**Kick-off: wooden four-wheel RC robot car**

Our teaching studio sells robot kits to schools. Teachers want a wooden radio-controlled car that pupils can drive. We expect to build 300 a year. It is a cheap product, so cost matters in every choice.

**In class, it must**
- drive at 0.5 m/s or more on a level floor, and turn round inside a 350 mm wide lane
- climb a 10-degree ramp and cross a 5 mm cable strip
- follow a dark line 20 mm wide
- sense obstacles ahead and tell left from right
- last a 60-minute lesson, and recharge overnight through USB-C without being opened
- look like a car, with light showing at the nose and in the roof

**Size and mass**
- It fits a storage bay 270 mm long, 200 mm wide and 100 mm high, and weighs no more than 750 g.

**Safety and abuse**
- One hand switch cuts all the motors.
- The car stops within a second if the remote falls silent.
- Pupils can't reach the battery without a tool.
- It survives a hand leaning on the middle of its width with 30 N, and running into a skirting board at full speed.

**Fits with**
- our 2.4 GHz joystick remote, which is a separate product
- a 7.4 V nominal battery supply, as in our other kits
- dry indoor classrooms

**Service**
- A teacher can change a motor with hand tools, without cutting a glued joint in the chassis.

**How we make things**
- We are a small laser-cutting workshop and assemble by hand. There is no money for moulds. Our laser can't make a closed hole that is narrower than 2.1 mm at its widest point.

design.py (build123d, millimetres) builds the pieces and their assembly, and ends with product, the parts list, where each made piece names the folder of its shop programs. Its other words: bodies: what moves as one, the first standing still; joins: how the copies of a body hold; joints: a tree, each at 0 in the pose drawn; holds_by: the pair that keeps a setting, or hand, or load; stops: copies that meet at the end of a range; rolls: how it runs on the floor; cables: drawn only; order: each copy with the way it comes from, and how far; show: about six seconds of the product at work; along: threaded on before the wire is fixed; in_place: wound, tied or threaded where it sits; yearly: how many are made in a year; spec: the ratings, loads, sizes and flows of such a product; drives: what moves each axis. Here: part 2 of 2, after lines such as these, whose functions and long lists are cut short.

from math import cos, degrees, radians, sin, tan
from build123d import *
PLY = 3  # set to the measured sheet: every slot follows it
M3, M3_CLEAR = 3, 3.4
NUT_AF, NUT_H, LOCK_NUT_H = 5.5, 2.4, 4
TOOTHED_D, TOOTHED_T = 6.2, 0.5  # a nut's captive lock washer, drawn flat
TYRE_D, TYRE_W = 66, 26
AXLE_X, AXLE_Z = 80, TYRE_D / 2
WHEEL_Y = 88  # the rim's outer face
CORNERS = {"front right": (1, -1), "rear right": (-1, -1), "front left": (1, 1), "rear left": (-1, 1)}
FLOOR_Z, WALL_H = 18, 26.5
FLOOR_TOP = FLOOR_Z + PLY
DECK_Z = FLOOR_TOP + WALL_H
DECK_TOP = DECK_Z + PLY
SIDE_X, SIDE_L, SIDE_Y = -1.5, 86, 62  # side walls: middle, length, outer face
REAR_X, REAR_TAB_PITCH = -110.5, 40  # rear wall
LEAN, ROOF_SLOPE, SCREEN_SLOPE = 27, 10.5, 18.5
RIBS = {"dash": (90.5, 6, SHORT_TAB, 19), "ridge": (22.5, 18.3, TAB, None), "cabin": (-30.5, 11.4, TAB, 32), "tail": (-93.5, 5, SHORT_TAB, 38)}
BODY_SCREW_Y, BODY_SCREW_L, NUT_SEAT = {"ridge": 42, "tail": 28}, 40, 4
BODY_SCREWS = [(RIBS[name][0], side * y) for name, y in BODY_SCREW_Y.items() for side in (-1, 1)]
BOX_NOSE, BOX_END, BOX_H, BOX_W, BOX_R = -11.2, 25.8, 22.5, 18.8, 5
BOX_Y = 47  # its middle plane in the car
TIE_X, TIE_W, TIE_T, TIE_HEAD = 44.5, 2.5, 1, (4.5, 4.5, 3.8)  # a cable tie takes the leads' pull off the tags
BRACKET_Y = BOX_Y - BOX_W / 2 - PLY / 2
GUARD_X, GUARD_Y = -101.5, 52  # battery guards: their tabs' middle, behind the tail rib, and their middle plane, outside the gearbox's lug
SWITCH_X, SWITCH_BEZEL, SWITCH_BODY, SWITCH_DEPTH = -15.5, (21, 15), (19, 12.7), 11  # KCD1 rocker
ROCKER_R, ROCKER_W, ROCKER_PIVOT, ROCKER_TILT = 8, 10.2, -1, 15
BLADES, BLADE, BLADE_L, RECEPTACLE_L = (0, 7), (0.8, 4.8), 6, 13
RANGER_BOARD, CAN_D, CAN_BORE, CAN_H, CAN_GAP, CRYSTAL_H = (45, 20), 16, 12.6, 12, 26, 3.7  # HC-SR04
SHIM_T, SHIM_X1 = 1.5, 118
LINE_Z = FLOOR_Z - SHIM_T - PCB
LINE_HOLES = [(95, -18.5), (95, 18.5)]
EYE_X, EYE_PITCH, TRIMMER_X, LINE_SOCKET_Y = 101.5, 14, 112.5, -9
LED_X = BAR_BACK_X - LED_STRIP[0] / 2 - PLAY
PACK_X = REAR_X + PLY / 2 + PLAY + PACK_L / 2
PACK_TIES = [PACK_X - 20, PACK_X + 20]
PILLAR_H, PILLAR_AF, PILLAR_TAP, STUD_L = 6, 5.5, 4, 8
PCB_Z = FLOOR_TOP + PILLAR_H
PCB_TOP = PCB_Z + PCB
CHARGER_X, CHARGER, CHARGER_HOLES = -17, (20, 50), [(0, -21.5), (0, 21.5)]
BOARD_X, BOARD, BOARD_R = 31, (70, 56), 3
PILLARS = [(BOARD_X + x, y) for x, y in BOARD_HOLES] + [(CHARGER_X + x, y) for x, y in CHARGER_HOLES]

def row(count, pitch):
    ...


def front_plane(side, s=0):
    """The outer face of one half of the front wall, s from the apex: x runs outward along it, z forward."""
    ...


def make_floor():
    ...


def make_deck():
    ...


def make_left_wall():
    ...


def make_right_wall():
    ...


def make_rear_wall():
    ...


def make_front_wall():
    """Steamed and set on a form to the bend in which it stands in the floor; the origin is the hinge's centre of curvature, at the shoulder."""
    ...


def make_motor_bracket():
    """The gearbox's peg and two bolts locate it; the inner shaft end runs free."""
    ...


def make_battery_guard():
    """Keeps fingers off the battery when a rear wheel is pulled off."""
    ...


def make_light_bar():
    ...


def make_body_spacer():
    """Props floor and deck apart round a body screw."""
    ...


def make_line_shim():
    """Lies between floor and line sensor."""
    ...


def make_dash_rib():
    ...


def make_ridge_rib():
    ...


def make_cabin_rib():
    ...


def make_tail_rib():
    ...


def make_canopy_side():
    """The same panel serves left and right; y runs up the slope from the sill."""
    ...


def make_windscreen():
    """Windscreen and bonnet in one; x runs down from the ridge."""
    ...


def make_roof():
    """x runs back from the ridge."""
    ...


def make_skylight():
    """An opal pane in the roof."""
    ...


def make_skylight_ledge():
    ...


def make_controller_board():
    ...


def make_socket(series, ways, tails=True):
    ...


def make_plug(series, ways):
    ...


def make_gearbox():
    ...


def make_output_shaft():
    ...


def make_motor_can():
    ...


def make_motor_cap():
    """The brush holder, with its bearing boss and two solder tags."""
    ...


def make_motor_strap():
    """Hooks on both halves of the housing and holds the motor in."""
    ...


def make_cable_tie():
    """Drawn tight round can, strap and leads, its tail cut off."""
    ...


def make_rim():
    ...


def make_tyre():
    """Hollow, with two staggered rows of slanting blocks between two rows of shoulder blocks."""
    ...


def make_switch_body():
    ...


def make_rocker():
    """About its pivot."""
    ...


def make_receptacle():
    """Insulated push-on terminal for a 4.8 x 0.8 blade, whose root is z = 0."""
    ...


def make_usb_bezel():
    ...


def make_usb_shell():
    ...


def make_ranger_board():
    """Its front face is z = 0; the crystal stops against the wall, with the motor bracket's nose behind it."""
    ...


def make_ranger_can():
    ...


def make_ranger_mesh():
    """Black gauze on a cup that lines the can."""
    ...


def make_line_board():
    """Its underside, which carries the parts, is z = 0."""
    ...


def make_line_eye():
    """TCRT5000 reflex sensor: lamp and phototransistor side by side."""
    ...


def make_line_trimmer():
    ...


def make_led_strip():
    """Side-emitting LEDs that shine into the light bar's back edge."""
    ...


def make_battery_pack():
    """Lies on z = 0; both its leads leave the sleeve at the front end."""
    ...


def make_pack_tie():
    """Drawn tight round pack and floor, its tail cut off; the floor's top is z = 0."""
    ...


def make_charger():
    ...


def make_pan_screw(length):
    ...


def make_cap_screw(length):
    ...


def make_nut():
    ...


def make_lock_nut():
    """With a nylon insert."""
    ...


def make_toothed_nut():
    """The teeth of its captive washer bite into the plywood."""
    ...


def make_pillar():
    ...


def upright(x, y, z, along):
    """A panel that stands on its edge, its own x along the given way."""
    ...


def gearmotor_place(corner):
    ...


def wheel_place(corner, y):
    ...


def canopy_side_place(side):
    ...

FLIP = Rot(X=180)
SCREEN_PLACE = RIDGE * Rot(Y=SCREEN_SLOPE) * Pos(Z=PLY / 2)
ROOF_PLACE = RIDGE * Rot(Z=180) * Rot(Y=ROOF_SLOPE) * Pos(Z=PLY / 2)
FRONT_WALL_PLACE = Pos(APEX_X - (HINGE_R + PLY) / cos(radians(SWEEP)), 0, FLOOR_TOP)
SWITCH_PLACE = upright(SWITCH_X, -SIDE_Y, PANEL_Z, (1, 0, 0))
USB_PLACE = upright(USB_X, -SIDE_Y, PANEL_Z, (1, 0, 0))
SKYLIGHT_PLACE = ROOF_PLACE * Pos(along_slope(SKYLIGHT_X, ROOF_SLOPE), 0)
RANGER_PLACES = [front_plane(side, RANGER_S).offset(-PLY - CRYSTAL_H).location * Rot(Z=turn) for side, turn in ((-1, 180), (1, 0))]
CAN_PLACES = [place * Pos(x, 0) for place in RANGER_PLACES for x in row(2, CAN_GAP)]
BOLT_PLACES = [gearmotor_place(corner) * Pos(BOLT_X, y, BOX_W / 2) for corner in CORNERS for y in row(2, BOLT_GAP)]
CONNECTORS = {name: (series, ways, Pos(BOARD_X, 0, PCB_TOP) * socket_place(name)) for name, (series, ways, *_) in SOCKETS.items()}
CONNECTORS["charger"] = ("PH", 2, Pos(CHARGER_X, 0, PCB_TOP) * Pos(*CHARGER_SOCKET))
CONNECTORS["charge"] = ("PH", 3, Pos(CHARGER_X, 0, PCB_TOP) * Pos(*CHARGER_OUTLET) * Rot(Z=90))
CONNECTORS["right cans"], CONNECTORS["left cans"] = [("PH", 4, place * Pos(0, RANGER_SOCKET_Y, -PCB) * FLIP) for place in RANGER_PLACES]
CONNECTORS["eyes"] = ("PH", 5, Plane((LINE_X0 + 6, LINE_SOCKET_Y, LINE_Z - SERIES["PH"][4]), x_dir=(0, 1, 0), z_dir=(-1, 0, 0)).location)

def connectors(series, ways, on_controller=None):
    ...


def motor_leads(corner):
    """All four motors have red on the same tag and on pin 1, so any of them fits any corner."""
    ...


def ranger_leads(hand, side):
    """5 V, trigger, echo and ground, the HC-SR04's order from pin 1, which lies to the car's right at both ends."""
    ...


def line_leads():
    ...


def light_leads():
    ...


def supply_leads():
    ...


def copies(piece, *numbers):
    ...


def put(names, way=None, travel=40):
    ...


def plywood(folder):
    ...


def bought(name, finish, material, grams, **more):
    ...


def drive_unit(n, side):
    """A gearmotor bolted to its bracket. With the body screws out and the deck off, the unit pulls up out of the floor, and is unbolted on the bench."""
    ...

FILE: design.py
def ranger_steps(n, side):
    """A ranger is plugged, lowered behind the front wall, which already stands in the floor, and pushed forward into its holes."""
    back = -front_plane(side).z_dir
    return [
        {"group": f"ranger {n}", "steps": [
            put([f"Ranger board-{n}", f"Ranger socket-{n}", *copies("Ranger can", 2 * n - 1, 2 * n), *copies("Ranger mesh", 2 * n - 1, 2 * n)]),
            put([f"PH4 plug-{n + 2}"], back, 12),
        ]},
        {"put": [f"@ranger {n}"], "path": [list(back * (CAN_H - CRYSTAL_H + 1)), [0, 0, 40]]},
    ]


UP, DOWN = (0, 0, 1), (0, 0, -1)
ROOF_UP = Plane(ROOF_PLACE).z_dir
GEARMOTOR = "TT geared DC motor 48:1, 3-6 V, 200 rpm, double shaft"
WHEEL = "TT wheel 66 x 26 with rubber tyre"
SWITCH = "rocker switch KCD1 21 x 15, 6 A, snap-in"
USB = "USB-C panel socket 5 V 3 A, snap-in, with 5.1 k CC resistors and lead"
RANGER = "ultrasonic sensor module HC-SR04, 5 V 15 mA, version with a straight JST PH socket on its back"
LINE = "line sensor module, 3 x TCRT5000, 3.3 V 45 mA"
PACK = "lithium-ion battery pack 2S, 2 x 18650 in a sleeve, 7.4 V 2200 mAh, with protection (BMS: balances, cuts off at 7 A), NTC thermistor, power lead and charging lead"
CHARGER_UNIT = "2S lithium boost charger module, 5 V in, 8.4 V 0.5 A, loss 0.5 W, with thermistor input and JST PH sockets"
WALLS = ["Left wall-1", "Right wall-1", "Rear wall-1", *copies("Motor bracket", 1, 2, 3, 4), *copies("Battery guard", 1, 2)]
RIB_COPIES = ["Dash rib-1", "Ridge rib-1", "Cabin rib-1", "Tail rib-1"]
BODY_NUTS, BODY_SPACERS = copies("Body nut", 1, 2, 3, 4), copies("Body spacer", 1, 2, 3, 4)
SIX = range(1, 7)
BOARD_SOCKETS = [*copies("PH2 socket", 1, 2, 3, 4), "PH3 socket-1", *copies("PH4 socket", 1, 2), "PH5 socket-1", *copies("VH2 socket", 1, 2)]
BOARD_PLUGS = [name.replace("socket", "plug") for name in BOARD_SOCKETS]
MODULE_PLUGS = {"PH2 plug-5": "Charger socket-1", "PH3 plug-2": "Charger outlet-1", "PH4 plug-3": "Ranger socket-1", "PH4 plug-4": "Ranger socket-2", "PH5 plug-2": "Line socket-1"}
WHEELS = [(n, f"{corner} wheel", end, side) for n, (corner, (end, side)) in enumerate(CORNERS.items(), 1)]


if __name__ == "__main__":
    bracket, guard, canopy_side, spacer = make_motor_bracket(), make_battery_guard(), make_canopy_side(), make_body_spacer()
    gearbox, shaft, motor_can, motor_cap, strap = make_gearbox(), make_output_shaft(), make_motor_can(), make_motor_cap(), make_motor_strap()
    rim, tyre, tie = make_rim(), make_tyre(), make_cable_tie()
    ranger_board, can, mesh, eye = make_ranger_board(), make_ranger_can(), make_ranger_mesh(), make_line_eye()
    pack_tie, receptacle = make_pack_tie(), make_receptacle()
    bolt, board_screw, line_screw, body_screw = make_pan_screw(25), make_pan_screw(5), make_pan_screw(10), make_cap_screw(BODY_SCREW_L)
    nut, lock_nut, toothed_nut, pillar = make_nut(), make_lock_nut(), make_toothed_nut(), make_pillar()
    assembly = Compound(children=[
        Pos(Z=FLOOR_Z + PLY / 2) * make_floor(),  # Floor-1
        Pos(Z=DECK_Z + PLY / 2) * make_deck(),  # Deck-1
        upright(SIDE_X, SIDE_Y - PLY / 2, FLOOR_TOP, (1, 0, 0)) * make_left_wall(),  # Left wall-1
        upright(SIDE_X, PLY / 2 - SIDE_Y, FLOOR_TOP, (1, 0, 0)) * make_right_wall(),  # Right wall-1
        upright(REAR_X, 0, FLOOR_TOP, (0, 1, 0)) * make_rear_wall(),  # Rear wall-1
        FRONT_WALL_PLACE * make_front_wall(),  # Front wall-1
        *[upright(end * AXLE_X, side * BRACKET_Y, FLOOR_TOP, (-end, 0, 0)) * bracket for end, side in CORNERS.values()],  # Motor bracket
        *[upright(GUARD_X, side * GUARD_Y, FLOOR_TOP, (1, 0, 0)) * guard for side in (-1, 1)],  # Battery guard
        Pos(Z=DECK_TOP + PLY / 2) * make_light_bar(),  # Light bar-1
        upright(RIBS["dash"][0], 0, DECK_TOP, (0, 1, 0)) * make_dash_rib(),  # Dash rib-1
        upright(RIBS["ridge"][0], 0, DECK_TOP, (0, 1, 0)) * make_ridge_rib(),  # Ridge rib-1
        upright(RIBS["cabin"][0], 0, DECK_TOP, (0, 1, 0)) * make_cabin_rib(),  # Cabin rib-1
        upright(RIBS["tail"][0], 0, DECK_TOP, (0, 1, 0)) * make_tail_rib(),  # Tail rib-1
        *[canopy_side_place(side) * canopy_side for side in (-1, 1)],  # Canopy side
        SCREEN_PLACE * make_windscreen(),  # Windscreen-1
        ROOF_PLACE * make_roof(),  # Roof-1
        SKYLIGHT_PLACE * make_skylight(),  # Skylight-1
        SKYLIGHT_PLACE * Pos(Z=-PLY) * make_skylight_ledge(),  # Skylight ledge-1
        *[Pos(x, y, FLOOR_TOP) * spacer for x, y in BODY_SCREWS],  # Body spacer
        *[Pos(x, y, FLOOR_Z) * FLIP * body_screw for x, y in BODY_SCREWS],  # Body screw
        *[Pos(x, y, DECK_TOP + NUT_SEAT) * nut for x, y in BODY_SCREWS],  # Body nut
        *[gearmotor_place(corner) * gearbox for corner in CORNERS],  # Gearbox
        *[gearmotor_place(corner) * motor_can for corner in CORNERS],  # Motor can
        *[gearmotor_place(corner) * motor_cap for corner in CORNERS],  # Motor cap
        *[gearmotor_place(corner) * strap for corner in CORNERS],  # Motor strap
        *[gearmotor_place(corner) * Pos(TIE_X, 0) * tie for corner in CORNERS],  # Cable tie
        *[wheel_place(corner, BOX_Y) * shaft for corner in CORNERS],  # Output shaft
        *[place * bolt for place in BOLT_PLACES],  # Motor bolt
        *[place * Pos(Z=-BOX_W - PLY) * FLIP * toothed_nut for place in BOLT_PLACES],  # Motor nut
        *[wheel_place(corner, WHEEL_Y) * rim for corner in CORNERS],  # Rim
        *[wheel_place(corner, WHEEL_Y - TYRE_W / 2) * Rot(X=180 * (corner == "rear right")) * tyre for corner in CORNERS],  # Tyre
        SWITCH_PLACE * make_switch_body(),  # Switch body-1
        SWITCH_PLACE * Pos(Z=ROCKER_PIVOT) * Rot(Y=-ROCKER_TILT) * make_rocker(),  # Rocker-1
        *[SWITCH_PLACE * Pos(x, 0, -SWITCH_DEPTH) * receptacle for x in BLADES],  # Receptacle
        USB_PLACE * make_usb_bezel(),  # USB bezel-1
        USB_PLACE * make_usb_shell(),  # USB shell-1
        *[place * ranger_board for place in RANGER_PLACES],  # Ranger board
        *[place * can for place in CAN_PLACES],  # Ranger can
        *[place * mesh for place in CAN_PLACES],  # Ranger mesh
        *[place * make_socket("PH", 4, tails=False) for place in connectors("PH", 4, False)],  # Ranger socket
        Pos(Z=LINE_Z) * make_line_board(),  # Line board-1
        *[Pos(EYE_X, y, LINE_Z) * eye for y in row(3, EYE_PITCH)],  # Line eye
        Pos(TRIMMER_X, 0, LINE_Z) * make_line_trimmer(),  # Line trimmer-1
        CONNECTORS["eyes"][2] * make_socket("PH", 5, tails=False),  # Line socket-1
        Pos(Z=FLOOR_Z - SHIM_T / 2) * make_line_shim(),  # Line shim-1
        *[Pos(x, y, LINE_Z) * FLIP * line_screw for x, y in LINE_HOLES],  # Line screw
        *[Pos(x, y, FLOOR_TOP) * toothed_nut for x, y in LINE_HOLES],  # Line nut
        Pos(LED_X, 0, DECK_TOP) * make_led_strip(),  # LED strip-1
        Pos(PACK_X, 0, FLOOR_TOP) * make_battery_pack(),  # Battery pack-1
        *[Pos(x, 0, FLOOR_TOP) * pack_tie for x in PACK_TIES],  # Pack tie
        *[Pos(x, y, FLOOR_TOP) * pillar for x, y in PILLARS],  # Pillar
        *[Pos(x, y, FLOOR_Z) * FLIP * lock_nut for x, y in PILLARS],  # Pillar nut
        *[Pos(x, y, PCB_TOP) * board_screw for x, y in PILLARS],  # Board screw
        Pos(CHARGER_X, 0, PCB_Z) * make_charger(),  # Charger-1
        CONNECTORS["charger"][2] * make_socket("PH", 2, tails=False),  # Charger socket-1
        CONNECTORS["charge"][2] * make_socket("PH", 3, tails=False),  # Charger outlet-1
        Pos(BOARD_X, 0, PCB_Z) * make_controller_board(),  # Controller board-1
        *[place * make_socket("PH", 2) for place in connectors("PH", 2, True)],  # PH2 socket
        *[place * make_socket("PH", 3) for place in connectors("PH", 3, True)],  # PH3 socket
        *[place * make_socket("PH", 4) for place in connectors("PH", 4, True)],  # PH4 socket
        *[place * make_socket("PH", 5) for place in connectors("PH", 5, True)],  # PH5 socket
        *[place * make_socket("VH", 2) for place in connectors("VH", 2, True)],  # VH2 socket
        *[place * make_plug("PH", 2) for place in connectors("PH", 2)],  # PH2 plug
        *[place * make_plug("PH", 3) for place in connectors("PH", 3)],  # PH3 plug
        *[place * make_plug("PH", 4) for place in connectors("PH", 4)],  # PH4 plug
        *[place * make_plug("PH", 5) for place in connectors("PH", 5)],  # PH5 plug
        *[place * make_plug("VH", 2) for place in connectors("VH", 2)],  # VH2 plug
    ])

product = {
    "name": "Wooden four-wheel RC robot car",
    "yearly": 300,
    "pieces": {
        "Floor": plywood("floor"),
        "Deck": plywood("deck"),
        "Left wall": plywood("left_wall"),
        "Right wall": plywood("right_wall"),
        "Rear wall": plywood("rear_wall"),
        "Front wall": plywood("front_wall"),
        "Motor bracket": plywood("motor_bracket"),
        "Battery guard": plywood("battery_guard"),
        "Dash rib": plywood("dash_rib"),
        "Ridge rib": plywood("ridge_rib"),
        "Cabin rib": plywood("cabin_rib"),
        "Tail rib": plywood("tail_rib"),
        "Canopy side": plywood("canopy_side"),
        "Windscreen": plywood("windscreen"),
        "Roof": plywood("roof"),
        "Skylight ledge": plywood("skylight_ledge"),
        "Body spacer": {"folder": "body_spacer", "material": "acrylic", "finish": "clear"},
        "Line shim": {"folder": "line_shim", "material": "acrylic", "finish": "#9a9a96 plastic"},
        "Light bar": {"folder": "light_bar", "material": "acrylic", "finish": "#cfc8cc plastic"},
        "Skylight": {"folder": "skylight", "material": "acrylic", "finish": "white plastic"},
        "Controller board": {"folder": "controller_board", "material": "FR4", "finish": "green plastic"},
        "Gearbox": bought(GEARMOTOR, "#e6cf1e plastic", "ABS", 12.4),
        "Motor can": bought(GEARMOTOR, "zinc steel", "steel", 15),
        "Motor cap": bought(GEARMOTOR, "black plastic", "PA6", 1.5),
        "Motor strap": bought(GEARMOTOR, "clear", "PVC", 0.3),
        "Output shaft": bought(GEARMOTOR, "white plastic", "acetal (POM)", 1.4),
        "Cable tie": bought("nylon cable tie 2.5 x 100", "black plastic", "PA6", 0.2),
        "Rim": bought(WHEEL, "#fbd012 plastic", "ABS", 12),
        "Tyre": bought(WHEEL, "black rubber", "rubber", 18),
        "Switch body": bought(SWITCH, "black plastic", "PA6", 3.5),
        "Rocker": bought(SWITCH, "black plastic", "PA6", 0.7),
        "Receptacle": bought("insulated push-on terminal 4.8 x 0.8", "red plastic", "brass", 0.6),
        "USB bezel": bought(USB, "white plastic", "PA6", 1.5),
        "USB shell": bought(USB, "stainless steel", "stainless steel 304", 0.7, inside="black plastic"),
        "Ranger board": bought(RANGER, "#1d4f9c plastic", "FR4", 4),
        "Ranger can": bought(RANGER, "aluminium", "aluminium", 2),
        "Ranger mesh": bought(RANGER, "black plastic", "PA6", 0.1),
        "Ranger socket": bought(RANGER, "white plastic", "PA6", 0.3),
        "Line board": bought(LINE, "#8c8c88 plastic", "FR4", 4),
        "Line eye": bought(LINE, "black plastic", "PC", 0.3),
        "Line trimmer": bought(LINE, "#1380c4 plastic", "PA6", 0.3),
        "Line socket": bought(LINE, "#b5b5b2 plastic", "PA6", 0.3),
        "LED strip": bought("LED strip 5 V 0.9 W, 3 side-emitting WS2812B-4020 that take 3.3 V data, self-adhesive", "white plastic", "FR4", 0.6),
        "Battery pack": bought(PACK, "#2f6fd0 plastic", "PVC", 98),
        "Pack tie": bought("nylon cable tie 3.6 x 150", "black plastic", "PA6", 0.6),
        "Charger": bought(CHARGER_UNIT, "#1d4f9c plastic", "FR4", 5),
        "Charger socket": bought(CHARGER_UNIT, "white plastic", "PA6", 0.2),
        "Charger outlet": bought(CHARGER_UNIT, "white plastic", "PA6", 0.3),
        **{f"PH{ways} socket": bought(f"JST PH socket B{ways}B-PH-K, 2 A", "white plastic", "PA6", 0.3) for ways in (2, 3, 4, 5)},
        **{f"PH{ways} plug": bought(f"JST PH plug PHR-{ways}, 2 A", "black plastic", "PA6", 0.3) for ways in (2, 3, 4, 5)},
        "VH2 socket": bought("JST VH socket B2P-VH, 10 A", "white plastic", "PA6", 0.7),
        "VH2 plug": bought("JST VH plug VHR-2N, 10 A", "white plastic", "PA6", 0.9),
        "Motor bolt": {"bought": "ISO7045 M3x25"},
        "Board screw": {"bought": "ISO7045 M3x5"},  # with a locking patch on its thread
        "Line screw": {"bought": "ISO7045 M3x10"},
        "Body screw": {"bought": f"ISO4762 M3x{BODY_SCREW_L}"},  # with a locking patch on its thread
        "Body nut": {"bought": "ISO4032 M3"},
        "Pillar nut": {"bought": "ISO10511 M3"},
        **{f"{use} nut": bought("K-lock nut M3 with captive toothed washer", "zinc steel", "steel", 0.4, threads=[
            {"male": False, "d": M3, "pitch": 0.5, "from": [0, 0, TOOTHED_T], "to": [0, 0, TOOTHED_T + NUT_H]}]) for use in ("Motor", "Line")},
        "Pillar": bought("hex standoff M3 x 6, male-female", "brass", "brass", 1.3, threads=[
            {"male": True, "d": M3, "pitch": 0.5, "from": [0, 0, 0], "to": [0, 0, -STUD_L]},
            {"male": False, "d": M3, "pitch": 0.5, "from": [0, 0, PILLAR_H], "to": [0, 0, PILLAR_H - PILLAR_TAP]}]),
    },
    "bodies": {
        "frame": ["Floor-1"],
        **{name: [f"Output shaft-{n}", f"Rim-{n}", f"Tyre-{n}"] for n, name, _, _ in WHEELS},
        "rocker": ["Rocker-1"],
    },
    "joins": [
        *[[wall, plate, "press"] for wall in WALLS for plate in ("Floor-1", "Deck-1")],  # by the tabs' spring fingers
        ["Front wall-1", "Floor-1", "press"],
        *[[spacer, "Floor-1", "glue"] for spacer in BODY_SPACERS],  # centred on their holes by a pin
        *[[can, "Front wall-1", "glue"] for can in copies("Ranger can", 1, 2, 3, 4)],  # hot-melt, which peels off: with the drive behind it lifted out, a ranger draws back
        *[[rib, side, "glue"] for rib in RIB_COPIES for side in copies("Canopy side", 1, 2)],
        *[[top, side, "glue"] for top in ("Windscreen-1", "Roof-1") for side in copies("Canopy side", 1, 2)],  # a bead inside the wedge-shaped seam
        ["Windscreen-1", "Dash rib-1", "glue"],
        *[["Roof-1", piece, "glue"] for piece in ("Cabin rib-1", "Tail rib-1", "Skylight ledge-1")],
        ["Skylight-1", "Skylight ledge-1", "glue"],
        *[[nut, rib, "glue"] for nut, rib in zip(BODY_NUTS, ["Ridge rib-1"] * 2 + ["Tail rib-1"] * 2)],  # a drop keeps each in its pocket while the screws are out
        *[[rib, "Deck-1", "press"] for rib in ("Dash rib-1", "Cabin rib-1")],
        *[[piece, "Deck-1", "glue"] for piece in ("Light bar-1", "LED strip-1")],  # adhesive tape; a dab of hot-melt holds the strip's leads
        *[[piece, "Right wall-1", "snap"] for piece in ("Switch body-1", "USB bezel-1")],
        ["USB shell-1", "USB bezel-1", "press"],  # sold as one, the bezel moulded round the shell
        *[[f"Cable tie-{n}", f"Motor can-{n}", "tie"] for n, *_ in WHEELS],  # drawn tight on its ratchet
        *[[terminal, "Switch body-1", "press"] for terminal in copies("Receptacle", 1, 2)],  # sprung on the blades, and pulled off by hand
        *[[f"Rim-{n}", f"Output shaft-{n}", "press"] for n, *_ in WHEELS],
        ["Battery pack-1", "Floor-1", "glue"],  # adhesive tape keeps it from sliding under its ties
        *[[tie, "Battery pack-1", "tie"] for tie in copies("Pack tie", 1, 2)],
        *[[socket, "Controller board-1", "solder"] for socket in BOARD_SOCKETS],
        *[[plug, socket, "press"] for plug, socket in (*zip(BOARD_PLUGS, BOARD_SOCKETS), *MODULE_PLUGS.items())],  # held by contact springs and a catch, and unplugged by hand
    ],
    "joints": [
        *[{"name": name, "type": "hinge", "on": "frame", "moves": name, "at": [end * AXLE_X, side * BOX_Y, AXLE_Z], "axis": [0, 1, 0]} for _, name, end, side in WHEELS],
        {"name": "power switch", "type": "hinge", "on": "frame", "moves": "rocker", "at": list((SWITCH_PLACE * Pos(Z=ROCKER_PIVOT)).position), "axis": list(UP),
         "range": [0, 2 * ROCKER_TILT], "holds_by": ["Rocker-1", "Switch body-1"]},
    ],
    "stops": [{"joint": "power switch", "at": at, "between": ["Rocker-1", "Switch body-1"]} for at in (0, 2 * ROCKER_TILT)],
    # At 6 V each 48:1 gearmotor stalls at 0.078 N m (2.4 N at the tyre, which slips first) and runs free at 200 rpm (0.69 m/s). Its lasting torque is an estimate.
    "drives": [{"joint": name, "by": [f"Gearbox-{n}", f"Output shaft-{n}"], "rated": 0.03, "peak": 0.078, "speed": 1200, "brake": False} for n, name, _, _ in WHEELS],
    "rolls": {"along": [1, 0, 0], "wheels": [[name, f"Tyre-{n}"] for n, name, _, _ in WHEELS]},
    # Rails: the sealed pack gives 7.4 V through its own protection and a keyed plug at J1, then a 3 A resettable fuse and the rocker; 1 A driving, 2 A turning on the spot, and 5.3 A for a second with all four motors at their limit.
    #   The controller makes 5 V (2 A step-down) for rangers and LEDs, and 3.3 V (0.8 A) for radio, current references and line sensor.
    #   USB-C brings 5 V 1 A to the charger, which takes the pack's charging lead (plus, thermistor, minus) and works with the rocker off.
    # Motors: each has a DRV8231A bridge (U2, U3, U6, U7; 3.7 A peak) and a 24 AWG pair to J3 to J6. The bridge limits the current to 1.2 A, the stall current at 6 V, and reports it to the
    #   radio module, which holds the mean to 6 V and stops a side after a second at the limit or half a minute over 0.6 A. The bridges brake the motors; there are no encoders.
    # Sensors: the rangers have four wires each to J7 and J8, the line sensor five through the floor to J9, the LEDs three to J10. Each lead joins like pins, with plus on pin 1.
    # Stop: the rocker, on two 20 AWG wires to J2, breaks the plus lead from J1, and so cuts all drives.
    "cables": [*[lead for corner in CORNERS for lead in motor_leads(corner)], *ranger_leads("right", -1), *ranger_leads("left", 1), *line_leads(), *light_leads(), *supply_leads()],
    "order": [
        put(["Floor-1"]),
        put(BODY_SPACERS, UP),
        put(copies("Pillar", *SIX), UP),
        put(copies("Pillar nut", *SIX), DOWN),
        put(["Rear wall-1"], UP),
        put(["Battery pack-1"], UP),
        {"put": copies("Pack tie", 1, 2), "in_place": "tied"},
        {"group": "line sensor", "steps": [
            put(["Line board-1", *copies("Line eye", 1, 2, 3), "Line trimmer-1", "Line socket-1"]),
            put(copies("Line screw", 1, 2), DOWN),
            put(["Line shim-1"], UP),
        ]},
        put(["@line sensor"], DOWN),
        put(copies("Line nut", 1, 2), UP),
        put(["PH5 plug-2"], (-1, 0, 0), 8),
        put(["Charger-1", "Charger socket-1", "Charger outlet-1"], UP),
        {"group": "controller", "steps": [put(["Controller board-1"]), put(BOARD_SOCKETS, UP)]},
        put(["@controller"], UP),
        put(copies("Board screw", *SIX), UP),
        put(["Front wall-1"], UP),
        *[step for n, side in ((1, -1), (2, 1)) for step in ranger_steps(n, side)],
        *[step for n, _, _, side in WHEELS for step in (drive_unit(n, side), put([f"@drive {n}"], UP))],
        {"group": "controls", "steps": [
            put(["Right wall-1"]),
            put(["Switch body-1", "Rocker-1"], (0, -1, 0)),
            put(["USB bezel-1", "USB shell-1"], (0, -1, 0)),
            put(copies("Receptacle", 1, 2), (0, 1, 0), 12),
        ]},
        put(["@controls"], UP),
        put(["Left wall-1"], UP),
        put(copies("Battery guard", 1, 2), UP),
        put(["Deck-1"], UP),
        put(["Light bar-1"], UP),
        put(["LED strip-1"], UP),
        put([*BOARD_PLUGS, "PH2 plug-5", "PH3 plug-2"], UP),
        *[put([f"Rim-{n}", f"Tyre-{n}"], (0, side, 0)) for n, _, _, side in WHEELS],
        {"group": "roof", "steps": [put(["Roof-1"]), put(["Skylight ledge-1"], -ROOF_UP, 10), put(["Skylight-1"], ROOF_UP, 10)]},
        {"group": "canopy", "steps": [
            put(["Canopy side-1"]),
            put(RIB_COPIES, (0, cos(radians(LEAN)), -sin(radians(LEAN))), 10),
            put(["Canopy side-2"], (0, cos(radians(LEAN)), sin(radians(LEAN))), 10),
            put(BODY_NUTS, (1, 0, 0), 10),
            put(["@roof"], UP),
            put(["Windscreen-1"], UP),
        ]},
        put(["@canopy"], UP),
        put(copies("Body screw", 1, 2, 3, 4), DOWN, 50),
    ],
    "show": [
        {"move": {"power switch": 2 * ROCKER_TILT}, "seconds": 0.5},
        {"light": True, "seconds": 0.5},
        {"move": {"roll": 300}, "seconds": 2},
        {"move": {"roll": -100}, "seconds": 2},
        {"move": {"roll": 0}, "seconds": 1},
    ],
    "spec": {"grams": 670, "size": [240, 176, 88], "volts": 7.4},
}
